Pattern and mould shops cut large shapes in wood, foam and aluminium. Turning a heavy blank over to reach its sides costs them hours and accuracy. They need a five-axis CNC router that works a blank from above and from all four sides in one clamping.

Blanks arrive by crane or forklift, from the front or either side. The machine stands in the customer's fenced cell, among fine dust and metal chips, and runs two shifts. It must take the shop's M16 clamps in 18 mm T-slots (ISO 299) and its HSK F63 tool holders. The cell supplies 400 V three-phase, chilled coolant, and air at 7 and 10 bar. Stopping follows IEC 60204-1. The maker's longest milling pass is 2,440 mm.

| Need | Target or limit |
|---|---|
| Volume | 40 a year |
| Works cost | €60,000 at most |
| Blank | 1,300 x 2,500 x 600 mm, 1,000 kg spread out |
| Faces worked | top and four sides, full height |
| Space, with all moving parts | 3.2 m wide, 5.2 m long, 3.4 m high |
| Mass | 4,000 kg at most, for the forklift |
| Table height | 500 mm at most |
| Side load at the tool tip | 1 kN, any direction |
| Tool with holder | up to 5 kg |
| Tool movement under a 200 N cut | 0.1 mm at most |
| Traverse | 20 m/min level, 12 m/min upright |
| Tool swivel and tilt | ±180° and ±100°, at 90°/s |
| Spindle | 20,000 rpm and 6 kW at least |
| Electrical supply | 15 kW |

# The design

**What five sides ask of the travels**

With the tool level, its tilt pivot stands a tool's length outside the blank. Pivot to tip is 233 mm, so the pivot needs 1,300 + 466 = 1,766 mm across and 2,500 + 466 = 2,966 mm along. I give 1,910 and 3,090 mm between limit switches, and 900 mm upright.

The worst loads are 1 kN at the tip with the ram right down, 1.1 m below the beam's middle, and an emergency stop with the carriage at one end of the beam.

**Moving the portal, not the blank**

| Choice | Taken | Rejected, and why |
|---|---|---|
| Long axis | portal travels over a fixed table | moving table: 2,500 + 2,966 = 5,466 mm of floor, over 5,200 |
| Long rails | beside the bed, below the table top | rails on high walls: they block loading from the sides |
| Frame | welded steel sections | cast bed and beam with 20 mm walls: about 1 t more, 4.5 t in all, plus large patterns for 40 a year |
| Level drives | rack and pinion | 40 mm ball screw, 20 mm lead, 3.5 m long: whirls near 810 rpm, or 16 m/min |
| Head drives | servo, belt, strain-wave reducer | direct-drive torque motors: they strain the cost aim |

The table top is at 420 mm and the Y rails' seats are at 315. The portal parks over a plain deck behind the table, where the tool setter also sits.

**A beam that barely sags**

The beam is a 450 x 250 x 10 box. Carriage, ram and head weigh an estimated 430 kg. At the middle of the 1,590 mm between columns, FL³/48EI gives 0.011 mm, before counting the haunches. A 600 mm blank passes under them: they are about 857 mm above the table at the blank's edge.

The ram is a 260 x 260 x 6 tube on two size 30 rails. Its rails need 920 mm of travel, 357 mm of block spread and 40 mm to spare, so they are 1,320 long. Spreading the blocks stiffens the ram but raises its top by the same amount.

**What each drive must hold**

| Axis | Worst need | Available |
|---|---|---|
| Y, each side | 1.06 kN of cutting load | 8.3 N m x 10 x 0.85 / 0.03 m = 2.35 kN, taken as 2.3 kN |
| X | 1 kN | 2.3 kN |
| Z | 2.1 kN weight + 1 kN | 8.3 x 2π x 0.9 / 0.01 = 4.7 kN |
| C | 1 kN x 0.233 m = 233 N m | 2.39 x 200 x 0.7 = 335 N m |
| A | 233 + 71 N m, with 31 kg taken at the tip | 335 N m |

Stopping the portal in 16 mm from 25 m/min asks 4.6 kN of the pinion nearest the carriage, or 138 N m. Its reducer is rated 110. Held to 110 N m, that side's 850 kg (estimated) stops in 20 mm. The 25 mm between switch and buffer then leaves about 12 ms for switch and drive to react. Neither is secured yet: the drives still peak at 5.8 kN, or 174 N m, so the limit must be set in them, and the reaction time measured.

**A ram that must not fall**

The Z brake sits on the motor, and a belt joins motor to screw. If the belt breaks, the brake holds nothing. An air cylinder therefore carries the ram: 22 cm² at 9 bar lifts 2.0 kN of the 2.1 kN. At 7 bar it would lift only 1.5 kN, so it uses the 10 bar line. A non-return valve keeps its air in. Drag would have to hold the remaining 0.1 kN. That is too little to trust over someone at the tool, so the ball screw has its own spring-applied brake. Its 8 N m hold 8 x 2π / 0.01 = 5.0 kN without belt or air: all 2.1 kN, with room for the weight that the stiffening below adds. It closes at every stop. It hangs above the screw's pulley, from a plate on the tops of the ram's rail bars; to change the belt, the ram is propped and brake and plate are lifted off.

**Lines through the turning head**

A free loop long enough for all of C would hang beside the cutter. The spindle's lines instead enter the ram at an elbow, twist down through the hollow C reducer and leave the yoke at a second elbow. The short loop from there takes up tilt only. Energy chains serve Y, X and Z.

**Pieces and how they are made**

| Pieces | Material | Process, and what it asks |
|---|---|---|
| Bed tubes, beam, ram tube | S235 | sawn sections, welded |
| Columns, haunches, ribs | S235 | laser-cut flat plates, welded |
| Guide pads and ledges | S235 | sawn bar; 5 mm of stock, milled after welding |
| Foot, carriage and brake plates | S235 | plasma-cut, milled at their seats |
| Table plates | cast iron | sand-cast with draft, then milled |
| Yoke, cheeks, cradle | aluminium 6061 | milled; each cheek's seat and dowel holes from one set-up |
| Trunnion | C45 | turned |
| Trays, covers | DC01 | laser-cut, folded where needed |
| Rear deck | stainless 304 | laser-cut and folded |

The long ledges and pads come in two lengths, each inside the 2,440 mm pass. Once welded on, they form seats of up to 3,680 mm on the bed and 2,720 mm on the beam, which take two passes each; how these are to meet without a step must be worked out. The table, 2,699 mm long, is split too, into five equal plates.

Bought parts include rails, racks, ball screw, reducers, servos, cylinder, chains and the 7.5 kW, 24,000 rpm spindle. X and both Y drives use the same types of servo, reducer, pinion and cup, and C and A the same type of motor.

**Dust, oil and access**

An apron and a pan close in each Y pinion. A central lubricator feeds all 12 guide blocks, the three pinions and the ball nut. Each Y reducer hangs in a cup that slides to set the mesh and lifts out, pinion and all, through a hatch in its column.

**Order of building**

1. Weld, mill and level the bed; fit rails, racks, feet and table.
2. Square the portal on its feet, bolt it, then ream and dowel.
3. Fit the Y drives, X rails and carriage.
4. Build the ram with its screw, motor and screw brake aside, then hang it.
5. Add the X drive, cylinder, C unit, fork and spindle.
6. Lay chains and lines, fit stops and covers, and skim the table in place with a longer cutter, since the 233 mm tool stops 11 mm above it.

**Check against the brief**

Not yet in the model that follows: the new hose loop, taller beam, wider block spread and stiffer A and C reducers, which hold up its release. The eight loose blocks under the blank aren't drawn in it either.

| Target | Verdict |
|---|---|
| 40 a year | not shown: the processes suit it, with no large tooling beyond the table's pattern, but the hours for one machine are to be added up |
| €60,000 | not costed, which must be done before release; bought sections, shared drives and strain-wave reducers serve it |
| Blank size | met, if its front edge lies within 55 mm of the table's |
| 1,000 kg | met: about 5.5 kN a foot on average and 15 kN at worst, on 30 kN feet |
| Top and four sides | top met; sides **missed** below 244 mm, the lowest height of a level tool; on a 600 mm blank also below about 450 mm on the front and 385 mm on the left, where parts of the ram meet the blank |
| Space | met: 2.9 x 4.7 x 3.07 m, with chain loops and raised ram, within 3.2 x 5.2 x 3.4 |
| 4,000 kg | to be weighed; estimate 3,500 kg as drawn, to which the stiffening's weight must be added |
| Table height, loading | met: 420 mm; a 600 mm blank on its blocks is loaded at 664, over the 500, so that stays open |
| 1 kN, 5 kg tool | drives met, as tabled; guides and bearings to be tested |
| 0.1 mm at 200 N | **missed** by estimate: carriage and blocks give 0.07 and the A reducer's twist 0.08 (200 N x 0.233 m on about 130 kN m/rad), so 0.15 before the give of the ram and the C bearing; to be tested |
| Traverse | met: 25 and 15 m/min against 20 and 12, with the motors at about 1,330 and 1,500 rpm |
| Swivel and tilt | rigid parts reach ±213° and ±120°; swivel **missed** with the hose loop, which rubs when C faces back; tilt with the loop to be tested |
| 90°/s | met: the motors turn at 3,000 rpm, their rated speed |
| Spindle | met: 24,000 rpm and 7.5 kW, against 20,000 and 6 |
| 15 kW | to be tested: shaft ratings add up to 14.2 kW before losses, which exceed the 0.8 kW left; so the control must hold what drives and spindle draw to 14.5 kW by slowing the feed, and leave 0.5 kW for the 24 V supply; this isn't set up yet |
| Clamps, holders | met: 18 mm slots to ISO 299, and an HSK F63 spindle |
| Dust, chips, two shifts | not shown: rails, racks and ball screw lie largely open; their covers and their life under load are to be worked out |
| IEC 60204-1 | category 1 stop planned; to be tested |

Four weak spots come from my own choices and are still to be solved. The low end of the ram's travel, which leaves the pivot 244 mm above the table, costs the low side faces; a lower blank can stand on blocks. Eight steel ones, 244 mm high, come with the machine; each has a foot that bolts to a T-slot and a head that is screwed to the blank from below. A 600 mm blank must stand on them too: they bring its foot up to the level tool and leave 13 mm under the haunches if it lies centred, but it is then loaded at 664 mm, and the buyer has yet to say whether that will do. The ram's rails reach 236 mm behind C, the ball screw's lower support 290 mm, and the cylinder's lug 252 mm to its right, so they meet a tall blank when the tool works low on its front or left; a longer cutter clears them, at a lower side load; will the buyer take that on these two faces? The carriage and its blocks use up most of the 0.1 mm, and the A reducer's twist as much again. Some of the 330 mm of spare headroom must go into a wider spread of the ram's blocks, and the X blocks, only 200 mm apart, need one too, on a beam made taller upward. A and C need stiffer reducers, all sized together with the give of the ram and the C bearing added, and the new weight counted in the portal's stop. The spindle's hose loop reaches 383 mm from C, while the ram's rails begin 210 mm behind it, so it will rub when C faces back. The loop must be led anew, clear of the ram through all of C and A. Level work on all four sides needs only ±90° of C, if the loop lets the tool tilt 90° both ways.

design.py (build123d, millimetres) builds the pieces and their assembly, and ends with product, the parts list, where each made piece names the folder of its shop programs. Part 1 of 5:

FILE: design.py
"""Five-axis router for moulds: fixed T-slot table, travelling portal (Y), carriage (X), ram (Z), fork head (C, A)."""

import math
from functools import cache

from build123d import *


UP, DOWN, RIGHT, LEFT, BACK, FRONT = (Vector(w) for w in ((0, 0, 1), (0, 0, -1), (1, 0, 0), (-1, 0, 0), (0, 1, 0), (0, -1, 0)))
BOTH = (-1, 1)
CUT = Mode.SUBTRACT


def row(count, pitch, middle=0):
    """Evenly spaced places about a middle."""
    return [middle + (k - (count - 1) / 2) * pitch for k in range(count)]


def ring(count, circle):
    """Places on a bolt circle, half a step off the axes."""
    return [(circle / 2 * math.cos(a), circle / 2 * math.sin(a)) for a in (math.tau * (k + 0.5) / count for k in range(count))]


def corners(a, b, middle=(0, 0)):
    return [(middle[0] + i * a, middle[1] + j * b) for i in BOTH for j in BOTH]


# ---------------------------------------------------------------- standards
PITCH = {3: 0.5, 4: 0.7, 5: 0.8, 6: 1, 8: 1.25, 10: 1.5, 12: 1.75, 16: 2, 20: 2.5}  # ISO 261 coarse
CLEAR = {3: 3.4, 4: 4.5, 5: 5.5, 6: 6.6, 8: 9, 10: 11, 12: 13.5, 16: 17.5}  # ISO 273 medium
CAP_HEAD = {3: (5.5, 2.5), 4: (7, 3), 5: (8.5, 4), 6: (10, 5), 8: (13, 6), 10: (16, 8), 12: (18, 10), 16: (24, 14)}  # ISO 4762: across, key
BUTTON_HEAD = {4: (7.6, 2.2, 2.5), 5: (9.5, 2.75, 3), 6: (10.5, 3.3, 4), 10: (17.5, 5.5, 6)}  # ISO 7380: across, high, key
LOCK_NUT = {6: (10, 5.2, 7), 8: (13, 6.8, 9.2)}  # ISO 7040: across, metal, high
WASHER_T = 1.6  # ISO 7089 M8
SINK = {5: (10, 5.5), 6: (11, 6.5), 8: (15, 8.5), 10: (18, 10.5)}  # DIN 974 counterbores: across, deep
SKIM = 0.5  # ground off a free face after welding
SEAT_STOCK, SHOULDER = 5, 4  # milled off a guide's seat after welding, and the step left beside a rail or rack
LEAD_IN = 0.5
PLAY = 0.04  # a spigot is this much under its bore

# size 30 profile rail and its blocks, ISO 12090
RAIL_W, RAIL_H, RAIL_PITCH, RAIL_SINK = 28, 26, 80, 12
BLOCK_L, BLOCK_FLOOR = 97, 6
BLOCK_W, BLOCK_H, BLOCK_HOLES = 60, 45, (20, 20)
WIDE_BLOCK_W, WIDE_BLOCK_H, WIDE_BLOCK_HOLES = 90, 42, (36, 26)
OIL_PORT = 10  # a block's fitting lies so far under its top, and stands so far out of its end cap

# rack drives of X and Y
MODULE, PINION_TEETH = 2, 30
TOOTH_PITCH, PINION_R = math.pi * MODULE, MODULE * PINION_TEETH / 2
RACK_SIDE, RACK_HOLE_IN, RACK_HOLE_TEETH = 24, 8, 20
RACK_TO_PINION = RACK_SIDE - MODULE + PINION_R
Y_RACK_PAD, X_RACK_PAD = (40, 30, 25), (30, 20, 15)  # flat bar wide and thick, and its width behind the rack
DRIVE_UP = 45  # from the rack's seat to the reducer's face
GEAR_RATIO, GEAR_D, GEAR_L, GEAR_PILOT, GEAR_SHAFT, GEAR_SHAFT_L = 10, 115, 122, 80, 25, 55
GEAR_BOLTS = ring(4, 100)
DRIVE_PLATE, DRIVE_BODY, DRIVE_EAR, DRIVE_BOLTS, DRIVE_WINDOW = (132, 200, 16), 136, 12, (45, 85), (140, 144, 6)
PINION_HUB_Z, CLAMP_SCREW = -13, (-20, 8, 98)

# central oiling
BRUSH, BRUSH_X, BRUSH_BOLT, OIL_HOLE = (18, 36, 28), 49, 11, 12.5
DISTRIBUTOR, DISTRIBUTOR_BOLT, OUTLETS, OUTLET_Y = (100, 30, 18), 43, row(6, 12), 21

# servos: flange, pilot, bolt circle, bolt, flange thickness, shaft, shaft length
BIG_SERVO = dict(side=130, pilot=110, circle=145, bolt=8, flange=12, shaft=22, reach=58)
SMALL_SERVO = dict(side=80, pilot=70, circle=90, bolt=6, flange=8, shaft=19, reach=35)
SERVO_L, BRAKE_SERVO_L, SMALL_SERVO_L = 170, 195, 150
PLUG_OUT, POWER_PLUG_Z, ENCODER_PLUG_BACK = 98, 45, 65
SMALL_PLUGS, SMALL_PLUG_L = [(-12, -10), (12, -10)], 12

BUFFER, Z_BUFFER = (50, 50, 10), (30, 45, 8)  # across, long, stud
BUFFER_L, Z_BUFFER_L, BUFFER_STUD = BUFFER[1], Z_BUFFER[1], 12
SWITCH_D, SWITCH_L, SWITCH_GAP, SWITCH_HOLE = 12, 85, 2, 12.5  # inductive, M12 x 1
DOG_SIDE, DOG_T, Y_DOG_L = 56, 22, 72
OVERRUN, Z_OVERRUN = 25, 10
GROMMET_WALL = 3

# ---------------------------------------------------------------- bed and table
TABLE_W, TABLE_TOP, TABLE_T = 1500, 420, 45
TABLE_UNDER = TABLE_TOP - TABLE_T
PLATE_COUNT, PLATE_PITCH, PLATE_GAP = 5, 540, 1  # five castings that the machines can take, butted between slots
SLOT_YS = row(3, 180, 330)
SLOT_W, SLOT_NECK, SLOT_FOOT_W, SLOT_FOOT_H = 18, 18, 30, 12  # ISO 299, for M16 clamps
BEARER_XS, BEARER_W, BEARER_STOCK = (-686, -300, 0, 300, 686), 60, 20
PLATE_BOLT_YS = (72, 420)
CELL_XS, CELL_YS, CELL_DEPTH, CELL_R, CELL_DRAFT = ((45, 255), (345, 640)), ((22, 115), (185, 295), (365, 475)), 22, 20, 5
BED_L, END_T = 3760, 10  # long enough for the tool to reach the setter behind the table
FRAME_L, BED_MID = BED_L - 2 * END_T, BED_L / 2
FRAME_TOP = TABLE_UNDER - BEARER_STOCK + SKIM
SIDE_TUBE, BED_HALF = (200, 300, 10, 15), 745  # wide, high, wall, corner
FRAME_UNDER = FRAME_TOP - SIDE_TUBE[1]
CROSS_TUBE, CROSS_YS = (100, 200, 6, 9), row(7, 600, BED_MID)
CROSS_L = 2 * (BED_HALF - SIDE_TUBE[0])
LEAD_HOLE_D, LEAD_HOLE_Z, EARTH_Y, EARTH_Z, TAG_T, TAG_L = 16, 126, 1740, 84, 1.5, 24
Y_RAIL_X, Y_RAIL_Z, Y_RAIL_L, Y_RAIL_HOLES = 786, 315, 3680, 46
# Ledges and pads are welded on in two lengths each, since the long-bed mill takes 2440 at a pass
LEDGE_W, LEDGE_STOCK = 60, 50
Y_RACK_X, Y_RACK_TEETH = BED_HALF + LEDGE_W + Y_RACK_PAD[2], 520
END_OUTLINE = [(632, 42), (637, 15), (842, 15), (842, 75), (BED_HALF, 135), (BED_HALF, 215), (805, 262), (805, Y_RAIL_Z - 1),
               (755, Y_RAIL_Z - 1), (755, 350), (748, TABLE_UNDER - 2)]  # the guide blocks slide on through the top corners
STOP_X, STOP_Z, STOP_L, STOP_ROOT, STOP_TIP, STOP_T = 648, 270, 205, 106, 50, 25
STOP_BOLTS, STOP_BUFFER = [(26, 0), (80, -17), (80, 17)], (185, 0)
FOOT_X, FOOT_YS, OUTRIGGER = 798, row(4, 1200, BED_MID), (560, 838, 120, 20)  # from x, to x, wide, thick
GUSSET_H, GUSSET_T, GUSSET_Y = 80, 10, 42
DECK_FROM, DECK_T, DECK_LIP = PLATE_COUNT * PLATE_PITCH + 3, 3, 32
DECK_RAIL, DECK_RAIL_L, DECK_RAIL_YS, DECK_BOLT_XS = 30, 1440, row(3, 480, 3225), row(4, 440)
DECK_Z = TABLE_UNDER + DECK_RAIL
SETTER_X, SETTER_BOLT, SETTER_LEAD, GROMMET_D = -505, 55, 70, 12

# energy chains: outside high, pitch, wall of a link, end plate
CHAIN_H, CHAIN_PITCH, CHAIN_WALL, CHAIN_BAR, CHAIN_END, CHAIN_BOLT = 62, 62, 8, 5, 70, 25
CHAIN_ROOM, CHAIN_SOLE, LANE = 44, 6, 14
CHAIN_W, Z_CHAIN_W = 120, 100
TRAY_T, TRAY_W, TRAY_H = 3, 140, 45
ANCHOR_BOLTS = [(15, -8), (45, -8)]
Y_CHAIN_X, Y_CHAIN_FIXED, Y_CHAIN_LOOP, Y_CHAIN_R, Y_CHAIN_TOP = -923, 2130, 3300, 140, 720
Y_TRAY_FROM, Y_TRAY_TO, TRAY_ARM_YS, TRAY_ARM = 2000, 3820, row(3, 720, 2790), (430, 50, 10)
TRAY_BOLT = 40
SOCKET_X, SOCKET_Y, SOCKET_Z, SOCKET, SOCKET_BOLTS, PANEL, PANEL_T = -804, 1480, 150, (94, 52), (45, 35), (110, 145, 60), 4
INLET_BOX, INLET_WALL = (110, 84, 80), 12
UNIONS, UNION_D, UNION_L = [(x, -62) for x in row(4, 26)], 14, 18  # two for coolant, two for air, all below the socket

# ---------------------------------------------------------------- portal; heights from the seat of a foot's guide blocks
PORTAL_Y, COLUMN_X = 2170, 890
FOOT_Z = Y_RAIL_Z + BLOCK_H
FOOT_IN, FOOT_OUT, FOOT_HALF, FOOT_T, FOOT_R, FOOT_STOCK = -137, 142, 260, 24, 15, 30
FOOT_UNDER, FOOT_SHOULDER = FOOT_T + SKIM - FOOT_STOCK, Y_RAIL_X - COLUMN_X + BLOCK_W / 2
Y_BLOCK_Y = 190
Y_PINION_X = Y_RACK_X + RACK_TO_PINION - COLUMN_X
Y_SWITCHES = [(-24, 150), (-24, 125), (-24, -150)]  # home, back limit, front limit, in the right foot
APRON_T, APRON_R, APRON_H, APRON_IN = 6, 9, 105, 34
STRIKER_IN, STRIKER_T, TOE_IN, TOE_H, PAN_BOLT_XS = -8, 25, -70, 29, (-50, 20)
STRIKER_Y = FOOT_HALF - STRIKER_T / 2
OILER = (-185, -36)
FOOT_DISTRIBUTOR, MAIN_HOLE, MAIN_HOLE_D = (80, -135), (56, -176), 22
FLANGE_IN, FLANGE_T, FLANGE_WINDOW = -107, 20 - SKIM, (166, 380)
COLUMN_BOLTS = [(x, s * y) for s in BOTH for x, y in ((-32, 238), (116, 238), (116, 80))]
COLUMN_DOWEL_D, COLUMN_DOWELS = 12, [(42, s * 238) for s in BOTH]
COLUMN_W, COLUMN_D, COLUMN_T = 190, 420, 10
COLUMN_FROM = FOOT_T + FLANGE_T
BEAM_Z, BEAM_L, BEAM = 1550, 2720, (450, 250, 10, 15)
COLUMN_H = BEAM_Z - BEAM[1] / 2 - FOOT_Z - COLUMN_FROM
HAUNCH_H, HAUNCH_L, HAUNCH_TIP, SOFFIT_L, SOFFIT_T = 180, 790, 4, 750, 8
HAUNCH_ANGLE = math.degrees(math.atan2(HAUNCH_H - HAUNCH_TIP, HAUNCH_L))
RIB_ZS, RIB_T, RIB_WINDOW, RIB_BAR, RIB_BAR_Y = (500, COLUMN_H - HAUNCH_H), 8, (124, 320), 16, 50
HATCH, HATCH_Z, HATCH_RIM, COVER_T = (260, 360), 250, 25, 2
HATCH_BOLTS = [(y, HATCH_Z + z) for y in row(3, 145) for z in row(3, 195) if y or z]
BUTTON_Z, BUTTON_D, BUTTON_HOLE, BUTTON_BACK = 385, 22, 22.5, 45  # IEC 60947-5-5
ENTRY, CHAIN_SHELF = (102, 54, 8), (120, 100, 8)
COLUMN_BOX = (60, 370)
BEAM_HOLE_D, BEAM_HOLE_Y, DIAPHRAGM_XS, DIAPHRAGM_T, CAP_T = 110, 80, (-1010, -770, 770, 1010), 8, 10
DIAPHRAGM_PLAY, HAND_HOLE_D, HAND_HOLE_CIRCLE = 3, 140, 164
X_RAIL_Z, X_RAIL_L, X_RAIL_HOLES, X_PAD_W, X_PAD_STOCK = 100, 2700, 34, 40, 20
X_SEAT = -BEAM[0] / 2 - X_PAD_STOCK + SEAT_STOCK
X_RACK_Y, X_RACK_TEETH = -195, 400
X_RACK_Z = BEAM[1] / 2 + X_RACK_PAD[1] - SEAT_STOCK
X_STOP, X_STOP_BOLT, CAP_HEEL = (60, 90, 80), (17, 24), 20
X_TRAY_FROM, X_TRAY_TO, X_TRAY_BOLTS = -760, 1400, row(4, 670, 300)
X_CHAIN_FIXED, X_CHAIN_LOOP, X_CHAIN_R = 280, 1115, 85

# ---------------------------------------------------------------- carriage; from the seat of its X blocks, level with the beam's middle
RAM_X = 230
CARRIAGE_Y = X_SEAT - WIDE_BLOCK_H
CARRIAGE_HALF, CARRIAGE_FROM, CARRIAGE_TO, CARRIAGE_T = 270, -155, 572, 25
X_STOP_X = BEAM_L / 2 - X_STOP[0]
X_REACH = X_STOP_X - BUFFER_L - CARRIAGE_HALF
X_BLOCK_X, Z_RAIL_X, Z_BLOCK_ZS = 219, 100, (245, 505)
RISER, RISER_X, RISER_END = 80, 108, 10  # with the risers, 1 kN across the beam moves the tool 0.36 by the carriage and its blocks
RISER_H, NUT_PAD, Z_BLOCK_SINK = RISER - SEAT_STOCK, (120, 60, 15), 4.5
OIL_Z, DISTRIBUTOR_Z, SHELF_OIL_HOLES = 375, 440, [(-Z_RAIL_X, 20), (Z_RAIL_X, 20), (125, 188)]
X_PINION_Y = X_RACK_Y + RACK_TO_PINION - CARRIAGE_Y
SHELF_Z, SHELF_HALF, SHELF_D, SHELF_T, SHELF_BOLT_XS = X_RACK_Z + DRIVE_UP, 180, 250, FOOT_T, (-166, -35, 35, 166)
X_SWITCHES = [(-118, 226), (-93, 226), (118, 226)]  # home, left limit, right limit
Z_SWITCHES = [(162, 365), (162, 390), (162, 450)]  # home, top limit, bottom limit
BRACKET, BRACKET_T, BRACKET_BOLTS = (132, 175, 345, 470), 6, [(140, 377), (140, 437)]
LOOM_WINDOW, LOOM_X, LOOM_Z = (68, 60, 12), -215, 392
ARM, ARM_L, ARM_XS, ARM_Z = (20, 30), 435, (-120, 205), 415
BRIDGE_FROM, BRIDGE_TO, X_CHAIN_END = -135, 305, 230
CARRIAGE_BOX = (208, 258)
CYLINDER_X, CYLINDER_OUT, CYLINDER_Z, CYLINDER_SIDE, CYLINDER_L, CYLINDER_BOLTS = 227, 160, 340, 90, 515, 36
# The barrel is half as long as the stroke, so it holds two stages, of 23 and 22 cm2
CYLINDER_BORE, CYLINDER_HEAD, STAGE_D, STAGE_OUT, STAGE_STROKE, ROD_D = 80, 14, 59, 490, 480, 14
PERCH, PERCH_HEEL, PERCH_BOLT, PERCH_HOLE = (100, 210, 26), (50, 38), (24, 18), 64
REGULATOR_Y, REGULATOR_Z, REGULATOR_BOLT_ZS = (SEAT_STOCK - CARRIAGE_T) / 2, 315, (24, 44)
Z_CHAIN_X, Z_CHAIN_R, Z_CHAIN_TOP, Z_CHAIN_FIXED = -190, 90, 735, 540
MAST_X, MAST_Z, MAST_W, MAST_T, MAST_BOLT, MAST_POST = -218, 515, 44, 8, 11, (40, 238, 25)

# ---------------------------------------------------------------- ram; from the middle of its lower end
Z_DOWN, Z_UP, Z_SPARE = 14, 906, 20  # 900 between the limit switches; rails and cylinder leave the buffers room to squeeze
RAM_Z, RAM, RAM_SOLE_T, RAM_TOP, RAM_CAP_T, RAM_MOUTH = 1100, (260, 260, 6, 12), 20 - SKIM, 900, 15, 236
RAM_HATCH_D, RAM_HATCH_ZS, RAM_HATCH_CIRCLE = 140, (150, 760), 164  # in the right wall, for the C motor and for tying the cables
RAM_HALF = RAM[0] / 2
BAR_T, BAR_FROM, BAR_L, Z_RAIL_HOLES = 40, -280, 1320, 17
Z_SEAT = 210  # the spindle sweeps a radius of 239 and the fork one of 172, clear of the carriage at any height
BAR_RELIEF, BAR_TIP, BAR_NOTCH, BAR_NOTCH_ZS = 170, (20, 60), (45, 110, 25), row(5, 160, 450)
RAM_Y = -CARRIAGE_T - RISER_H - BLOCK_H - Z_SEAT  # from the seat of the X blocks
SUPPORT_W, SUPPORT_H, SUPPORT_AXIS, SUPPORT_CROWN, SUPPORT_BOLT, SUPPORT_DOWEL = 106, 70, 48, (64, 80), 42.5, 20  # screw supports of size 25
THRUST_L, THRUST_BOLT_ZS, TAIL_L, TAIL_BOLT_ZS, RING_D = 42, (-11, 11), 30, (0,), 36  # BK25 and BF25
TAIL_BEARING, CIRCLIP, CIRCLIP_GROOVE = (25, 52, 15), (23.9, 30, 1.2), 1.3  # 6205, DIN 471
JOURNAL, RING_W = TAIL_BEARING[0], TAIL_BEARING[2]
SCREW_PAD = (2 * Z_RAIL_X - BAR_T, 35, 50)  # the rail bars are clamped against the pads for tacking
SCREW_Y, SCREW_D, SCREW_LEAD, Z_BELT_SPAN, Z_BELT_SET = Z_SEAT + SUPPORT_AXIS, 32, 10, 462.5, 6
Z_MOTOR_Y = SCREW_Y - Z_BELT_SPAN
CAP_NOSE, CAP_NECK = 72, 68
NUT_D, NUT_L, NUT_FLANGE, NUT_BOLTS = 50, 90, (80, 62, 14), [(32.5 * math.sin(a), 32.5 * math.cos(a)) for a in map(math.radians, (-45, 0, 45, 135, 180, 225))]  # DIN 69051
NUT_PORT = (14, 48, 7)
NUT_BLOCK, NUT_BLOCK_BOLTS, NUT_BUFFER_X = (124, 39, 64), corners(46, 16, (0, -32)), 47
THRUST_FROM = 860
NUT_TOP = THRUST_FROM - Z_DOWN - Z_BUFFER_L
TAIL_TOP = NUT_TOP - NUT_BLOCK[2] - Z_BUFFER_L - Z_UP
SCREW_END_D = 19
Z_PULLEY_TEETH, Z_PULLEY_W, Z_PULLEY_Z, BELT_PITCH, BELT_T = 40, 25, RAM_TOP + RAM_CAP_T + 5, 5, 2.5  # HTD 5M
GUARD, GUARD_T, GUARD_FOOT, GUARD_BOLTS = (84, 48), 2, 22, (54, 70)
# The screw's own brake hangs under a plate on the rail bars' tops: disc and hub are across and long
BRAKE_D, BRAKE_L, BRAKE_DISC, BRAKE_HUB, BRAKE_SHAFT, BRAKE_MOUTH, BRAKE_SINK = 102, 43, (80, 12), (30, 38), 15, 24, 4
BRAKE_Z, BRAKE_BOLTS, BRAKE_GLAND = BAR_FROM + BAR_L, ring(3, 90), (0, -BRAKE_D / 2 - 8, -25)
BRAKE_FROM, BRAKE_END = BRAKE_Z - BRAKE_HUB[1], BRAKE_Z - BRAKE_SINK - 0.2
BRAKE_PLATE, BRAKE_BOLT_Y = (108, 54, 12), Z_SEAT - 28  # the tongue's width, its reach behind the screw, thick
BRAKE_SEAT = [(s * Z_RAIL_X, BRAKE_BOLT_Y - SCREW_Y) for s in BOTH]
LUG, LUG_Z = (132, 22, 30), -196
ROD_Y = -CARRIAGE_T - CYLINDER_OUT - RAM_Y
EYE_D, EYE_W = 42, 16
Z_DOG_ZS = [Z_SWITCHES[1][1] + BEAM_Z - RAM_Z - Z_UP + Z_OVERRUN - DOG_SIDE / 2, Z_SWITCHES[2][1] + BEAM_Z - RAM_Z + Z_DOWN - Z_OVERRUN + DOG_SIDE / 2]
LOOM_HOLE, LOOM_HOLE_D, CAP_HOLE, CAP_HOLE_D = (-36, 212), 64, (-95, -60), 36
Z_CHAIN_BACK = -CARRIAGE_T - MAST_POST[1] - MAST_T - CHAIN_H / 2 - RAM_Y
Z_CHAIN_FRONT, Z_CHAIN_END = Z_CHAIN_BACK - 2 * Z_CHAIN_R, 275
HANGER, HANGER_T, HANGER_BOLTS = (112, 56, 300), 4, [(36, 40), (36, 260)]
MANIFOLD_Z, MANIFOLD_BOLTS = 185, [(-108, 167), (-108, 203)]
NOZZLE_Z, NOZZLE_AT, NOZZLE_L, VALVE_Z, HOSE_X = -90, (-165, 200), 235, -80, -147
CHAIN_GUIDE, CHAIN_GUIDE_Z, CHAIN_GUIDE_BOLTS = (40, 30, 30), 630, [(-109, 622), (-109, 638)]
ELBOW_Z, ELBOW_LEAN, ELBOW_HOLE, ELBOW_BOLT, ELBOW_OUT, ELBOW_SPOUT, ELBOW_T = 100, 30, 36, 26, 24, 36, 5
HANG_Z, HANG_Y, TIE_BAR = 800, -88, (16, 180, 782)  # the head's lines hang from a bar, and take up C's turn on their way down

# ---------------------------------------------------------------- head
WAVE_RATIO, WAVE_HUB, WAVE_BORE, WAVE_SPIGOT, SPIGOT_H = 100, 52, 42, 56, 3
WAVE = dict(flange=170, body=138, length=53, output=124, circle=154)  # size 40
C_WAVE = dict(WAVE, gap=3, rim=14, bolt=8, bolts=ring(8, 80), tube=40)
A_WAVE = dict(WAVE, gap=2, rim=12, bolt=6, bolts=ring(12, 90), tube=18)
BIG_TEETH, SMALL_TEETH, HEAD_BELT_W, PULLEY_OFF, PULLEY_SPARE = 48, 24, 15, 4, 4
C_PLATE_T, C_PLATE_SIDE, C_PLATE_BOLTS = 32, 259, corners(106, 106)
C_FACE = -C_PLATE_T - C_WAVE["gap"]
C_BELT_SPAN, A_BELT_SPAN = 70, 297
POST_D, POST_H, POSTS = 16, 47, [(95 * math.cos(a), 95 * math.sin(a)) for a in map(math.radians, (30, 150, 270))]
MOTOR_DECK_D, MOTOR_DECK_HOLE, MOTOR_PLATE_T, BELT_SET = 230, 44, 8, 4
PIVOT_Z = 668
FORK_TOP = RAM_Z + C_FACE - PIVOT_Z
FORK_IN, FORK_HALF, FORK_EDGE = 83, 88, 3
DRIVE_CHEEK_T, DRIVE_FLOOR, IDLE_CHEEK_T, IDLE_FLOOR = 66, 39, 45, 23  # the floors are those of the troughs
YOKE_UNDER, YOKE_WALL, YOKE_ROOF, YOKE_R, YOKE_ELBOW_Z = 252, 20, 16, 11, 356
CHEEK_BOLTS = [(s * (FORK_HALF - YOKE_WALL / 2), z) for s in BOTH for z in (272, 296, 356, 380)]
CHEEK_DOWELS = [(s * (FORK_HALF - YOKE_WALL / 2), 326 + 8 * s) for s in BOTH]
TROUGH_HALF, TROUGH_TOP, TROUGH_R = 58, 374, 8
MOTOR_PLATE, MOTOR_PLATE_BOLTS, MOTOR_WINDOW, MOTOR_FLOOR, LEAD_WINDOW = (112, 100), (48, 38), (84, 90), 29, (64, 96)
LID_HALF, LID_T = 69, 3
LID_BOLTS = [(s * 64, z) for s in BOTH for z in (90, 230, 340)]
SOLE_BOLTS = corners(55, FORK_HALF - YOKE_WALL / 2)
IDLE_BEARING, IDLE_BEARING_X, IDLE_MOUTH, IDLE_PRESS = (25, 52, 15), 90, 46, 0.02  # 6205
CRADLE_OUT, CRADLE_T, CRADLE_HALF, CRADLE_R = FORK_IN - A_WAVE["gap"] - A_WAVE["rim"], 12, 70, 30
TRUNNION_D, TRUNNION_T, TRUNNION_NECK, TRUNNION_THREAD, END_WASHER = 104, 12, 32, 16, (32, 4)
INDEX_Z, INDEX_D = 60, 8
SPINDLE_HALF, SPINDLE_FROM, SPINDLE_TO, SPINDLE_TAIL = 56, -100, 108, 230
NOSE_D, NOSE_TO, HOLDER_L, CUTTER_D, CUTTER_OUT = 88, -158, 52, 12, 23
SEAT_T, SEAT_TOP = 18, 100
SEAT_BOLTS = [(s * (CRADLE_OUT - CRADLE_T / 2), z) for s in BOTH for z in row(3, 50)]
SEAT_DOWEL_D, SEAT_DOWELS = 5, corners(CRADLE_OUT - CRADLE_T / 2, 25)
SPINDLE_BOLTS = [(s * 34, z) for s in BOTH for z in row(3, 65, 15)]
SPINDLE_DOWELS = [(0, z) for z in row(2, 120, 15)]
UMBILICAL, UMBILICAL_WAY, UMBILICAL_L = (0, -88, 188), Vector(0.35, -1, -0.45).normalized(), 42  # it swivels, so that the conduit can trail between the cheeks
TIP_Z = NOSE_TO - HOLDER_L - CUTTER_OUT

# switch board and its box
BOARD, BOARD_T, BOARD_HOLES, BOARD_Z = (96, 60), 1.6, corners(43, 25), 9
BOX, BOX_WALL, BOX_BOLTS, BOX_LID_BOLTS = (120, 94, 38), 3, [(-25, 0), (25, 0)], corners(54, 41)
PORT_XS, PORT_Y, PORT_Z = row(6, 13), 26, 13.5

# ---------------------------------------------------------------- where each link stands
PORTAL = Pos(0, PORTAL_Y, 0)
FEET = [PORTAL * Rot(0, 0, turn) * Pos(COLUMN_X, 0, FOOT_Z) for turn in (180, 0)]  # left, right
COLUMNS = [foot * Pos(0, 0, COLUMN_FROM) for foot in FEET]
SIDES = [Pos(0, BED_MID, 0) * Rot(0, 0, turn) for turn in (180, 0)]
GIRDER = PORTAL * Pos(0, 0, BEAM_Z)
CARRIAGE = GIRDER * Pos(RAM_X, CARRIAGE_Y, 0)
RAM_AT = Pos(RAM_X, PORTAL_Y + CARRIAGE_Y + RAM_Y, RAM_Z)
HEAD = RAM_AT * Pos(0, 0, PIVOT_Z - RAM_Z)


# ================================================================ features
def facing(point, way):
    """The place at a point whose z axis points that way."""
    across = RIGHT if abs(way.X) < 0.5 else BACK
    return Plane(point, x_dir=across - way * across.dot(way), z_dir=way).location


def on_x(x, spots):
    return [(x, y, z) for y, z in spots]


def on_y(y, spots):
    return [(x, y, z) for x, z in spots]


def on_z(z, spots):
    return [(x, y, z) for x, y in spots]


def block(x0, x1, y0, y1, z0, z1, mode=Mode.ADD):
    with Locations(((x0 + x1) / 2, (y0 + y1) / 2, (z0 + z1) / 2)):
        Box(abs(x1 - x0), abs(y1 - y0), abs(z1 - z0), mode=mode)


def bosses(points, way, d, length, mode=Mode.ADD):
    with Locations(*[facing(Vector(p) + way * length / 2, way) for p in points]):
        Cylinder(d / 2, length, mode=mode)


def disc(d, z0, z1, mode=Mode.ADD):
    bosses([(0, 0, z0)], UP, d, z1 - z0, mode)


def holes(points, way, d, depth):
    """Plain holes into a face that looks that way."""
    bosses(points, -way, d, depth, CUT)


def drilled(points, way, d, depth):
    """Blind holes that end in the drill's point."""
    holes(points, way, d, depth)
    tip = d / 2 / math.tan(math.radians(59))
    with Locations(*[facing(Vector(p) - way * (depth + tip / 2), -way) for p in points]):
        Cone(d / 2, 0, tip, mode=CUT)


def tapped(points, way, size, depth):
    """Blind threads, with the tapping drill three pitches deeper."""
    drilled(points, way, round(size - PITCH[size] + 0.01, 1), depth + 3 * PITCH[size])
    holes(points, way, size, depth)


def sunk(points, way, size, depth):
    """Counterbored holes for cap screws."""
    holes(points, way, CLEAR[size], depth)
    holes(points, way, *SINK[size])


def bore(point, way, d, depth):
    """A seat with its lead-in."""
    holes([point], way, d, depth)
    with Locations(facing(Vector(point) - way * LEAD_IN / 2, way)):
        Cone(d / 2, d / 2 + LEAD_IN, LEAD_IN, mode=CUT)


def tube_section(plane, w, h, wall, r):
    with BuildSketch(plane) as section:
        RectangleRounded(w, h, r)
        RectangleRounded(w - 2 * wall, h - 2 * wall, r - wall, mode=CUT)
    return section.sketch


def folded_section(plane, points, t, r):
    """The section of a folded sheet, from the corners of its middle line."""
    with BuildSketch(plane) as section:
        with BuildLine():
            FilletPolyline(*points, radius=r + t / 2)
        trace(line_width=t)
    return section.sketch


def channel(w, h, t):
    """The middle line of a channel that stands on its web."""
    return [(-w / 2 + t / 2, h), (-w / 2 + t / 2, t / 2), (w / 2 - t / 2, t / 2), (w / 2 - t / 2, h)]


def rack_holes(teeth):
    return row(teeth // RACK_HOLE_TEETH, RACK_HOLE_TEETH * TOOTH_PITCH)


def chain_bolts(width):
    return [-(width / 2 - 25), width / 2 - 25]


# ================================================================ bed
def make_side_tube():
    with BuildPart() as tube:
        extrude(tube_section(Plane.XZ, *SIDE_TUBE), FRAME_L / 2, both=True)
        for way in (LEFT, RIGHT):  # vents; the tool setter's lead passes here
            holes([way * SIDE_TUBE[0] / 2 + UP * (LEAD_HOLE_Z - FRAME_UNDER - SIDE_TUBE[1] / 2)], way, LEAD_HOLE_D, SIDE_TUBE[2])
        holes([(SIDE_TUBE[0] / 2, BED_MID - EARTH_Y, EARTH_Z - FRAME_UNDER - SIDE_TUBE[1] / 2)], RIGHT, 6, SIDE_TUBE[2])  # earth stud
    return tube.part


def make_cross_tube():
    with BuildPart() as tube:
        extrude(tube_section(Plane.YZ, *CROSS_TUBE), CROSS_L / 2, both=True)
        holes([(0, 0, -CROSS_TUBE[1] / 2)], DOWN, 9, CROSS_TUBE[2])  # vent
    return tube.part


def make_bearer():
    """Carries the table plates, which are shimmed level and then skimmed by the machine itself."""
    with BuildPart() as bar:
        with BuildSketch():
            Rectangle(BEARER_W, FRAME_L)
        extrude(amount=BEARER_STOCK - SKIM)
        holes([(0, k * PLATE_PITCH + y - BED_MID, 0) for k in range(PLATE_COUNT) for y in PLATE_BOLT_YS], DOWN, 10, BEARER_STOCK)
    return bar.part


def make_ledge():
    """Half the seat of a Y rail, with its shoulder; its origin lies level with the seat, at the side tube."""
    rail = Y_RAIL_X - BED_HALF
    with BuildPart() as bar:
        with BuildSketch(Plane.XY.offset(SEAT_STOCK - LEDGE_STOCK)):
            Rectangle(LEDGE_W, Y_RAIL_L / 2, align=(Align.MIN, Align.CENTER))
        extrude(amount=LEDGE_STOCK - SEAT_STOCK + SHOULDER)
        block(rail - RAIL_W / 2, LEDGE_W, -Y_RAIL_L, Y_RAIL_L, 0, SHOULDER, CUT)
        tapped([(rail, y, 0) for y in row(Y_RAIL_HOLES // 2, RAIL_PITCH)], UP, 8, 20)
    return bar.part


def rack_pad_pitch(teeth):
    return len(rack_holes(teeth)) // 2 * RACK_HOLE_TEETH * TOOTH_PITCH


def rack_pad(teeth, wide, stock, behind):
    """Half the seat of a rack, with its shoulder; its origin lies under the rack's back."""
    long = math.floor(rack_pad_pitch(teeth))
    with BuildPart() as bar:
        with BuildSketch(Plane.XY.offset(SEAT_STOCK - stock)):
            with Locations((wide / 2 - behind, 0)):
                Rectangle(wide, long)
        extrude(amount=stock - SEAT_STOCK + SHOULDER)
        block(0, wide, -long, long, 0, SHOULDER, CUT)
        holes([(RACK_HOLE_IN, y, 0) for y in rack_holes(teeth // 2)], UP, 6, stock)
    return bar.part


def make_y_rack_pad():
    return rack_pad(Y_RACK_TEETH, *Y_RACK_PAD)


def make_end_plate():
    with BuildPart() as plate:
        with BuildSketch(Plane.XZ):
            Polygon(*END_OUTLINE, *[(-x, z) for x, z in reversed(END_OUTLINE)], align=None)
        extrude(amount=-END_T)
        holes([(s * (STOP_X + x), 0, STOP_Z + z) for s in BOTH for x, z in STOP_BOLTS], FRONT, 10, END_T)
    return plate.part


def make_end_stop():
    """Stands out from a corner of the bed and carries a buffer for the portal's foot."""
    with BuildPart() as stop:
        with BuildSketch(Plane.XZ) as outline:
            Polygon((0, -STOP_ROOT / 2), (STOP_L, -STOP_TIP / 2), (STOP_L, STOP_TIP / 2), (0, STOP_ROOT / 2), align=None)
            fillet(outline.vertices(), 6)
        extrude(amount=STOP_T)
        holes(on_y(0, STOP_BOLTS), BACK, CLEAR[10], STOP_T)
        holes(on_y(0, [STOP_BUFFER]), BACK, BUFFER[2], STOP_T)
    return stop.part


def make_outrigger():
    """Its origin is the levelling foot's thread."""
    x0, x1, wide, thick = OUTRIGGER
    with BuildPart() as plate:
        with BuildSketch():
            with Locations(((x0 + x1) / 2 - FOOT_X, 0)):
                RectangleRounded(x1 - x0, wide, 10)
        extrude(amount=-thick)
        holes([(0, 0, 0)], UP, 20, thick)
    return plate.part


def gusset(long, high, thick, nose=10):
    with BuildPart() as plate:
        with BuildSketch(Plane.XZ):
            Polygon((0, 0), (long, 0), (long, nose), (nose, high), (0, high), align=None)
        extrude(amount=thick / 2, both=True)
    return plate.part


def make_outrigger_gusset():
    return gusset(OUTRIGGER[1] - BED_HALF - 8, GUSSET_H, GUSSET_T)


def make_dog(long=DOG_SIDE):
    """Trips the switches at the end of a travel."""
    with BuildPart() as dog:
        with BuildSketch(Plane.YZ):
            Rectangle(DOG_SIDE, DOG_T)
        extrude(amount=long)
    return dog.part


def make_y_dog():
    """Reaches out past the rack."""
    return make_dog(Y_DOG_L)


def table_blank(stock=0.0, draft=0.0):
    """A table plate with its cored underside; with stock and draft, as it is cast."""
    length = PLATE_PITCH - PLATE_GAP
    with BuildPart() as plate:
        with BuildSketch(Plane.XY.offset(stock)):
            with Locations((0, length / 2)):
                Rectangle(TABLE_W + 4 * stock, length + 4 * stock)
        extrude(amount=-TABLE_T - 2 * stock, taper=draft)
        for s, (x0, x1), (y0, y1) in [(s, xs, ys) for s in BOTH for xs in CELL_XS for ys in CELL_YS]:
            spread = stock * math.tan(math.radians(CELL_DRAFT))
            with BuildSketch(Plane.XY.offset(-TABLE_T - stock)):
                with Locations((s * (x0 + x1) / 2, (y0 + y1) / 2)):
                    RectangleRounded(x1 - x0 + 2 * spread, y1 - y0 + 2 * spread, CELL_R + spread)
            extrude(amount=CELL_DEPTH + stock, taper=CELL_DRAFT, mode=CUT)
        fillet(plate.edges().filter_by(Plane.XY).filter_by(lambda e: abs(e.center().Z + TABLE_T - CELL_DEPTH) < 0.01), 6)
    return plate.part


def make_table_plate():
    with BuildPart() as plate:
        add(table_blank())
        with BuildSketch(Plane.YZ):
            with Locations(*[(y, 0) for y in SLOT_YS]):
                Rectangle(SLOT_W, SLOT_NECK, align=(Align.CENTER, Align.MAX))
            with Locations(*[(y, -SLOT_NECK) for y in SLOT_YS]):
                Rectangle(SLOT_FOOT_W, SLOT_FOOT_H, align=(Align.CENTER, Align.MAX))
        extrude(amount=TABLE_W / 2, both=True, mode=CUT)
        sunk([(x, y, 0) for x in BEARER_XS for y in PLATE_BOLT_YS], UP, 10, TABLE_T)
    return plate.part


def make_deck_rail():
    with BuildPart() as bar:
        with BuildSketch(Plane.YZ):
            Rectangle(DECK_RAIL, DECK_RAIL)
        extrude(amount=DECK_RAIL_L / 2, both=True)
        tapped([(x, 0, DECK_RAIL / 2) for x in DECK_BOLT_XS + row(2, 2 * SETTER_BOLT, SETTER_X)], UP, 6, 12)
    return bar.part


def make_deck():
    """Covers the bed behind the table; its origin lies on the first deck rail."""
    first = DECK_RAIL_YS[0]
    with BuildPart() as deck:
        lip = [(x, DECK_T - z) for x, z in channel(TABLE_W, DECK_LIP, DECK_T)]
        extrude(folded_section(Plane.XZ.offset(first - DECK_FROM), lip, DECK_T, 4), BED_L - DECK_FROM, dir=BACK)
        holes([(x, y - first, 0) for x in DECK_BOLT_XS for y in DECK_RAIL_YS], DOWN, CLEAR[6], DECK_T)
        holes([(x, 0, 0) for x in row(2, 2 * SETTER_BOLT, SETTER_X)], DOWN, CLEAR[6], DECK_T)
        holes([(SETTER_X, SETTER_LEAD, 0)], DOWN, GROMMET_D, DECK_T)
    return deck.part


def make_tray_arm():
    """Its origin lies under the middle of the Y tray."""
    long, wide, thick = TRAY_ARM
    with BuildPart() as arm:
        with BuildSketch():
            with Locations((long / 2 - TRAY_W / 2, 0)):
                Rectangle(long, wide)
        extrude(amount=-thick)
        holes([(s * TRAY_BOLT, 0, 0) for s in BOTH], UP, 6, thick)
    return arm.part


def tray(start, end, bolts, anchor=None):
    """A cable tray along x; a chain's anchors are screwed to its walls."""
    with BuildPart() as sheet:
        extrude(folded_section(Plane.YZ.offset(start), channel(TRAY_W, TRAY_H, TRAY_T), TRAY_T, 4), end - start, dir=RIGHT)
        holes(on_z(0, bolts), DOWN, CLEAR[6], TRAY_T)
        if anchor is not None:
            holes([(anchor + x, TRAY_W / 2, TRAY_T + CHAIN_H / 2 + z) for x, z in ANCHOR_BOLTS], BACK, CLEAR[5], TRAY_W)
    return sheet.part


Y_TRAY_BOLTS = [(y, s * TRAY_BOLT) for y in TRAY_ARM_YS for s in BOTH]
PANEL_BOLTS = [(s * TRAY_BOLT, PANEL[2] - 20) for s in BOTH]


def make_y_tray():
    """Its origin is the chain's fixed end."""
    return tray(Y_TRAY_FROM - Y_CHAIN_FIXED, Y_TRAY_TO - Y_CHAIN_FIXED, [(y - Y_CHAIN_FIXED, x) for y, x in Y_TRAY_BOLTS], anchor=0)


def make_socket_panel():
    wide, high, foot = PANEL
    middle = SOCKET_Z - FRAME_UNDER
    with BuildPart() as panel:
        extrude(folded_section(Plane.YZ, [(PANEL_T / 2, high), (PANEL_T / 2, PANEL_T / 2), (foot, PANEL_T / 2)], PANEL_T, 5), wide / 2, both=True)
        with BuildSketch(Plane.XZ):
            with Locations((0, middle)):
                RectangleRounded(SOCKET[0] + 1, SOCKET[1] + 1, 3)
        extrude(amount=-PANEL_T, mode=CUT)
        holes(on_y(0, corners(*SOCKET_BOLTS, (0, middle))), FRONT, CLEAR[4], PANEL_T)
        holes([(x, 0, middle + z) for x, z in UNIONS], FRONT, UNION_D + 0.5, PANEL_T)
        holes(on_z(0, PANEL_BOLTS), DOWN, CLEAR[6], PANEL_T)
    return panel.part


# ================================================================ portal
Y_BLOCK_BOLTS = [spot for s in BOTH for spot in corners(*BLOCK_HOLES, (Y_RAIL_X - COLUMN_X, s * Y_BLOCK_Y))]


def make_foot_plate():
    """The guide blocks' seat is a rebate along its inner edge, clear of apron and strikers."""
    with BuildPart() as plate:
        with BuildSketch(Plane.XY.offset(FOOT_UNDER)):
            with Locations(((FOOT_IN + FOOT_OUT) / 2, 0)):
                RectangleRounded(FOOT_OUT - FOOT_IN, 2 * FOOT_HALF, FOOT_R)
            with Locations((Y_PINION_X, 0)):
                RectangleRounded(*DRIVE_WINDOW, mode=CUT)
        extrude(amount=FOOT_T - FOOT_UNDER)
        block(FOOT_IN, FOOT_SHOULDER, -FOOT_HALF, FOOT_HALF, FOOT_UNDER, 0, CUT)
        holes(on_z(FOOT_T, corners(*DRIVE_BOLTS, (Y_PINION_X, 0))), UP, 10, FOOT_STOCK)
        sunk(on_z(FOOT_T, Y_BLOCK_BOLTS), UP, 8, FOOT_STOCK)
        holes(on_z(FOOT_T, COLUMN_BOLTS), UP, 16, FOOT_STOCK)
        holes(on_z(FOOT_T, COLUMN_DOWELS), UP, COLUMN_DOWEL_D, FOOT_STOCK)
        holes(on_z(FOOT_T, Y_SWITCHES), UP, SWITCH_HOLE, FOOT_STOCK)
        holes(on_z(FOOT_T, [MAIN_HOLE]), UP, MAIN_HOLE_D, FOOT_STOCK)
        tapped([(x, FOOT_DISTRIBUTOR[1], FOOT_UNDER) for x in row(2, 2 * DISTRIBUTOR_BOLT, FOOT_DISTRIBUTOR[0])], DOWN, 5, 10)
    return plate.part


def make_apron():
    """Hangs under the foot, round the pinion."""
    x, y = FOOT_OUT - APRON_T / 2, FOOT_HALF - APRON_T / 2
    with BuildPart() as apron:
        extrude(folded_section(Plane.XY.offset(FOOT_UNDER), [(APRON_IN, -y), (x, -y), (x, y), (APRON_IN, y)], APRON_T, APRON_R), APRON_H + FOOT_UNDER, dir=DOWN)
        holes(on_x(FOOT_OUT, [OILER]), RIGHT, 10, APRON_T)
    return apron.part


def make_striker():
    """Reaches round the rack to meet a buffer."""
    toe = TOE_H - APRON_H
    with BuildPart() as plate:
        with BuildSketch(Plane.XZ) as outline:
            Polygon((STRIKER_IN, FOOT_UNDER), (STRIKER_IN, toe), (TOE_IN, toe), (TOE_IN, -APRON_H), (APRON_IN, -APRON_H), (APRON_IN, FOOT_UNDER), align=None)
            fillet(outline.vertices().group_by(Axis.Y)[1], 6)
        extrude(amount=STRIKER_T / 2, both=True)
        tapped([(x, 0, -APRON_H) for x in PAN_BOLT_XS], DOWN, 5, 10)
    return plate.part


PAN_BOLTS = [(x, s * STRIKER_Y) for x in PAN_BOLT_XS for s in BOTH]


def make_pinion_pan():
    """Closes the apron from below."""
    with BuildPart() as pan:
        with BuildSketch():
            with Locations(((TOE_IN + FOOT_OUT) / 2, 0)):
                RectangleRounded(FOOT_OUT - TOE_IN, 2 * (FOOT_HALF - APRON_T + 1), APRON_R)
        extrude(amount=-COVER_T)
        holes(on_z(0, PAN_BOLTS), UP, CLEAR[5], COVER_T)
    return pan.part


BRUSH_BOLTS = [(BRUSH_X, s * BRUSH_BOLT) for s in BOTH]


def make_drive_plate():
    """A cup for a reducer. It hangs by its ears in the foot or shelf, slides to set the mesh, and lifts out with the pinion."""
    wide, long, floor = DRIVE_PLATE
    top = FOOT_T + DRIVE_EAR
    with BuildPart() as plate:
        with BuildSketch(Plane.XY.offset(-floor)):
            RectangleRounded(wide, long, 10)
        extrude(amount=floor + top)
        for s in BOTH:
            block(-wide, wide, s * DRIVE_BODY / 2, s * long, -floor, FOOT_T, CUT)
        disc(GEAR_D + 3, 0, top, CUT)
        bore((0, 0, 0), UP, GEAR_PILOT, floor)
        holes(on_z(top, corners(*DRIVE_BOLTS)), UP, CLEAR[12], DRIVE_EAR)  # wide, to set the mesh
        sunk(on_z(-floor, GEAR_BOLTS), DOWN, 10, floor)
        tapped(on_z(-floor, BRUSH_BOLTS), DOWN, 4, 9)
    return plate.part


def make_column_flange():
    with BuildPart() as plate:
        with BuildSketch():
            with Locations(((FLANGE_IN + FOOT_OUT) / 2, 0)):
                RectangleRounded(FOOT_OUT - FLANGE_IN, 2 * FOOT_HALF, FOOT_R)
            RectangleRounded(*FLANGE_WINDOW, 12, mode=CUT)
        extrude(amount=-FLANGE_T)
        holes(on_z(0, COLUMN_BOLTS), UP, CLEAR[16], FLANGE_T)
        holes(on_z(0, COLUMN_DOWELS), UP, COLUMN_DOWEL_D, FLANGE_T)
    return plate.part


def make_column_face():
    """The front or back of a column, with its haunch."""
    half, tip = COLUMN_W / 2, -COLUMN_W / 2 - HAUNCH_L
    with BuildPart() as plate:
        with BuildSketch(Plane.XZ):
            Polygon((-half, 0), (half, 0), (half, COLUMN_H), (tip, COLUMN_H), (tip, COLUMN_H - HAUNCH_TIP), (-half, COLUMN_H - HAUNCH_H), align=None)
        extrude(amount=COLUMN_T / 2, both=True)
    return plate.part


ENTRY_AT = (-Y_CHAIN_X - COLUMN_X, Y_CHAIN_TOP - FOOT_Z - COLUMN_FROM)


def make_entry_face():
    """The back of the left column, where the Y chain's cables go in."""
    with BuildPart() as plate:
        add(make_column_face())
        with BuildSketch(Plane.XZ):
            with Locations(ENTRY_AT):
                RectangleRounded(*ENTRY)
        extrude(amount=COLUMN_T, both=True, mode=CUT)
    return plate.part


def column_wall():
    with BuildPart() as plate:
        with BuildSketch(Plane.YZ):
            Rectangle(COLUMN_D - 2 * COLUMN_T, COLUMN_H, align=(Align.CENTER, Align.MIN))
        extrude(amount=-COLUMN_T)
    return plate.part


def make_outer_wall():
    with BuildPart() as plate:
        add(column_wall())
        with BuildSketch(Plane.YZ):
            with Locations((0, HATCH_Z)):
                RectangleRounded(*HATCH, 25)
        extrude(amount=-COLUMN_T, mode=CUT)
        holes(on_x(0, HATCH_BOLTS), RIGHT, 5, COLUMN_T)
    return plate.part


def make_inner_wall():
    with BuildPart() as plate:
        add(column_wall())
        holes([(0, COLUMN_BOX[0] + y, COLUMN_BOX[1]) for y, _ in BOX_BOLTS], RIGHT, 4, COLUMN_T)
    return plate.part


def make_hatch_cover():
    with BuildPart() as cover:
        with BuildSketch(Plane.YZ):
            RectangleRounded(HATCH[0] + 2 * HATCH_RIM, HATCH[1] + 2 * HATCH_RIM, 10)
        extrude(amount=COVER_T)
        holes([(0, y, z - HATCH_Z) for y, z in HATCH_BOLTS], LEFT, CLEAR[5], COVER_T)
        holes([(0, 0, BUTTON_Z - HATCH_Z)], LEFT, BUTTON_HOLE, COVER_T)
    return cover.part


def make_column_rib():
    """The cables are tied to the bars across its window."""
    wide, long = RIB_WINDOW
    near, far = RIB_BAR_Y - RIB_BAR / 2, RIB_BAR_Y + RIB_BAR / 2
    with BuildPart() as rib:
        with BuildSketch() as outline:
            Rectangle(COLUMN_W - 2 * COLUMN_T, COLUMN_D - 2 * COLUMN_T)
            chamfer(outline.vertices(), 12)
            RectangleRounded(wide, 2 * near, 10, mode=CUT)
            with Locations(*[(0, s * (far + long / 2) / 2) for s in BOTH]):
                RectangleRounded(wide, long / 2 - far, 10, mode=CUT)
        extrude(amount=RIB_T)
    return rib.part


def make_soffit():
    """Closes a haunch from below."""
    with BuildPart() as plate:
        with BuildSketch():
            Rectangle(SOFFIT_L, COLUMN_D - 2 * COLUMN_T, align=(Align.MAX, Align.CENTER))
        extrude(amount=SOFFIT_T)
        holes([(-60, 0, 0)], DOWN, 9, SOFFIT_T)  # vent
    return plate.part


def make_chain_shelf():
    wide, long, thick = CHAIN_SHELF
    with BuildPart() as plate:
        with BuildSketch():
            Rectangle(wide, long, align=(Align.CENTER, Align.MIN))
        extrude(amount=-thick)
        holes([(x, long - CHAIN_END + CHAIN_BOLT, 0) for x in chain_bolts(CHAIN_W)], UP, 6, thick)
    return plate.part


X_STOP_BOLTS = corners(*X_STOP_BOLT, (X_STOP[0] / 2, 0))
X_TRAY_SCREWS = [(x, s * TRAY_BOLT) for x in X_TRAY_BOLTS for s in BOTH]


def make_beam():
    deep, high, wall, _ = BEAM
    with BuildPart() as tube:
        extrude(tube_section(Plane.YZ, *BEAM), BEAM_L / 2, both=True)
        holes([(s * COLUMN_X, BEAM_HOLE_Y, -high / 2) for s in BOTH], DOWN, BEAM_HOLE_D, wall)
        holes([(-COLUMN_X, BEAM_HOLE_Y, high / 2)], UP, BEAM_HOLE_D, wall)
        holes([(x, BEAM_HOLE_Y + y, high / 2) for x, y in X_TRAY_SCREWS], UP, 6, wall)
        holes([(s * (X_STOP_X + x), -deep / 2, z) for s in BOTH for x, z in X_STOP_BOLTS], FRONT, 12, wall)
        for s in BOTH:  # hand holes: the diaphragms are welded and the cables turned through them
            holes([(s * COLUMN_X, deep / 2, 0)], BACK, HAND_HOLE_D, wall)
            holes([(s * COLUMN_X + x, deep / 2, z) for x, z in ring(4, HAND_HOLE_CIRCLE)], BACK, 5, wall)
    return tube.part


def round_cover(circle):
    with BuildPart() as cover:
        with BuildSketch():
            Circle(circle / 2 + 10)
        extrude(amount=COVER_T)
        holes(on_z(0, ring(4, circle)), DOWN, CLEAR[5], COVER_T)
    return cover.part


def make_beam_cover():
    return round_cover(HAND_HOLE_CIRCLE)


def make_diaphragm():
    """Goes in loose, and is wedged against the beam's floor and front for welding."""
    deep, high, wall, _ = BEAM
    with BuildPart() as plate:
        with BuildSketch(Plane.YZ) as outline:
            Rectangle(deep - 2 * wall - DIAPHRAGM_PLAY, high - 2 * wall - DIAPHRAGM_PLAY)
            chamfer(outline.vertices(), 15)
            SlotOverall(300, 120, mode=CUT)
        extrude(amount=DIAPHRAGM_T / 2, both=True)
    return plate.part


def make_beam_cap():
    """Its heel backs the X stop."""
    with BuildPart() as plate:
        with BuildSketch(Plane.YZ):
            RectangleRounded(BEAM[0], BEAM[1], BEAM[3])
            with Locations((-BEAM[0] / 2, 0)):
                RectangleRounded(2 * CAP_HEEL, X_STOP[2], 6)
        extrude(amount=CAP_T)
    return plate.part


def make_x_rail_pad():
    """Half the seat of an X rail, with a shoulder under the rail."""
    with BuildPart() as bar:
        with BuildSketch(Plane.XZ.offset(SEAT_STOCK - X_PAD_STOCK)):
            Rectangle(BEAM_L / 2, X_PAD_W)
        extrude(amount=X_PAD_STOCK - SEAT_STOCK + SHOULDER)
        block(-BEAM_L, BEAM_L, -SHOULDER, 0, -RAIL_W / 2, X_PAD_W, CUT)
        holes([(x, 0, 0) for x in row(X_RAIL_HOLES // 2, RAIL_PITCH)], FRONT, 8, X_PAD_STOCK)
    return bar.part


def make_x_rack_pad():
    return rack_pad(X_RACK_TEETH, *X_RACK_PAD)


X_BUFFER_Y = BUFFER[0] / 2 - X_STOP[1]


def make_x_stop():
    """Its origin is the inner edge on the beam's face."""
    wide, deep, high = X_STOP
    with BuildPart() as stop:
        with BuildSketch(Plane.XZ):
            Rectangle(wide, high, align=(Align.MIN, Align.CENTER))
        extrude(amount=deep)
        holes(on_y(0, X_STOP_BOLTS), BACK, CLEAR[12], deep)
        tapped([(0, X_BUFFER_Y, 0)], LEFT, BUFFER[2], 16)
    return stop.part


def make_x_tray():
    return tray(X_TRAY_FROM, X_TRAY_TO, X_TRAY_SCREWS, anchor=X_CHAIN_FIXED)

# ================================================================ carriage
X_BLOCK_BOLTS = [spot for middle in corners(X_BLOCK_X, X_RAIL_Z) for spot in corners(*WIDE_BLOCK_HOLES[::-1], middle)]
Z_BLOCK_BOLTS = [spot for s in BOTH for z in Z_BLOCK_ZS for spot in corners(*BLOCK_HOLES, (s * Z_RAIL_X, z))]
NUT_Z = NUT_TOP + RAM_Z - BEAM_Z
NUT_SCREWS = [(x, NUT_Z + z) for x, z in NUT_BLOCK_BOLTS]
PERCH_SCREWS = corners(*PERCH_BOLT, (0, PERCH_BOLT[1] - PERCH[2] / 2))
PERCH_BOLTS = [(CYLINDER_X + x, CYLINDER_Z + z) for x, z in PERCH_SCREWS]
SHELF_BOLTS = [(x, SHELF_Z + SHELF_T / 2) for x in SHELF_BOLT_XS]
MAST_BOLTS = [(s * MAST_BOLT, 0) for s in BOTH]
POST_BOLTS = [(MAST_X + x, MAST_Z + z) for x, z in MAST_BOLTS]
REGULATOR_BOLTS = [(REGULATOR_Y, REGULATOR_Z + z) for z in REGULATOR_BOLT_ZS]
X_SHOULDER = X_RAIL_Z + WIDE_BLOCK_W / 2


def make_carriage_plate():
    """Its back has a seat for the X blocks, with a shoulder that rests on the upper pair, and a groove for the shelf."""
    thick = CARRIAGE_T + SEAT_STOCK
    oil_holes = [(-Z_RAIL_X, OIL_Z), (Z_RAIL_X, OIL_Z), (NUT_PORT[0], NUT_Z + NUT_PORT[2])]
    with BuildPart() as plate:
        with BuildSketch(Plane.XZ.offset(-SEAT_STOCK)):
            with Locations((0, (CARRIAGE_FROM + CARRIAGE_TO) / 2)):
                RectangleRounded(2 * CARRIAGE_HALF, CARRIAGE_TO - CARRIAGE_FROM, 8)
            with Locations((LOOM_X, LOOM_Z)):
                RectangleRounded(*LOOM_WINDOW, mode=CUT)
        extrude(amount=thick)
        for z0, z1 in ((CARRIAGE_FROM, X_SHOULDER), (SHELF_Z, SHELF_Z + SHELF_T + SKIM)):
            block(-CARRIAGE_HALF, CARRIAGE_HALF, 0, SEAT_STOCK, z0, z1, CUT)
        for spots, d in ((X_BLOCK_BOLTS + PERCH_BOLTS + NUT_SCREWS + SHELF_BOLTS, CLEAR[10]), (Z_BLOCK_BOLTS, CLEAR[8]), (POST_BOLTS, CLEAR[6]), (Z_SWITCHES + oil_holes, OIL_HOLE)):
            holes(on_y(SEAT_STOCK, spots), BACK, d, thick)
        holes(on_y(SEAT_STOCK, Z_BLOCK_BOLTS), BACK, SINK[8][0], Z_BLOCK_SINK)
        tapped([(CARRIAGE_BOX[0] + x, SEAT_STOCK, CARRIAGE_BOX[1]) for x, _ in BOX_BOLTS], BACK, 4, 12)
        tapped([(0, SEAT_STOCK, z) for z in row(2, 2 * DISTRIBUTOR_BOLT, DISTRIBUTOR_Z)], BACK, 5, 10)
        tapped(on_x(CARRIAGE_HALF, REGULATOR_BOLTS), RIGHT, 5, 12)
    return plate.part


def riser(side):
    """A square bar up the plate's front, from below the X blocks to above the Z blocks, which it carries. The left one has their shoulder."""
    with BuildPart() as bar:
        with BuildSketch(Plane.XY.offset(CARRIAGE_FROM + RISER_END)):
            with Locations((side * RISER_X, 0)):
                Rectangle(RISER, RISER, align=(Align.CENTER, Align.MAX))
        extrude(amount=CARRIAGE_TO - CARRIAGE_FROM - 2 * RISER_END)
        block(-Z_RAIL_X - BLOCK_W / 2, CARRIAGE_HALF, -RISER, -RISER_H, CARRIAGE_FROM, CARRIAGE_TO, CUT)
        holes(on_y(0, [(x, z) for x, z in Z_BLOCK_BOLTS if x * side > 0]), BACK, CLEAR[8], RISER)
        holes([(side * Z_RAIL_X, 0, OIL_Z)], BACK, OIL_HOLE, RISER)
        if side > 0:
            tapped(on_y(-RISER_H, BRACKET_BOLTS), FRONT, 6, 12)
    return bar.part


def make_left_riser():
    return riser(-1)


def make_right_riser():
    return riser(1)


NUT_PAD_T = NUT_PAD[2] - SEAT_STOCK


def make_nut_pad():
    """The nut block's seat, milled with the risers."""
    with BuildPart() as pad:
        with BuildSketch(Plane.XZ):
            with Locations((0, -NUT_BLOCK[2] / 2)):
                Rectangle(*NUT_PAD[:2])
        extrude(amount=NUT_PAD_T)
        holes(on_y(0, NUT_BLOCK_BOLTS), BACK, CLEAR[10], NUT_PAD_T)
    return pad.part


def make_switch_bracket():
    """Holds the Z switches beside the right riser."""
    x0, x1, z0, z1 = BRACKET
    with BuildPart() as plate:
        with BuildSketch(Plane.XZ):
            with Locations(((x0 + x1) / 2, (z0 + z1) / 2)):
                RectangleRounded(x1 - x0, z1 - z0, 4)
        extrude(amount=BRACKET_T)
        holes(on_y(0, Z_SWITCHES), BACK, SWITCH_HOLE, BRACKET_T)
        holes(on_y(0, BRACKET_BOLTS), BACK, CLEAR[6], BRACKET_T)
    return plate.part
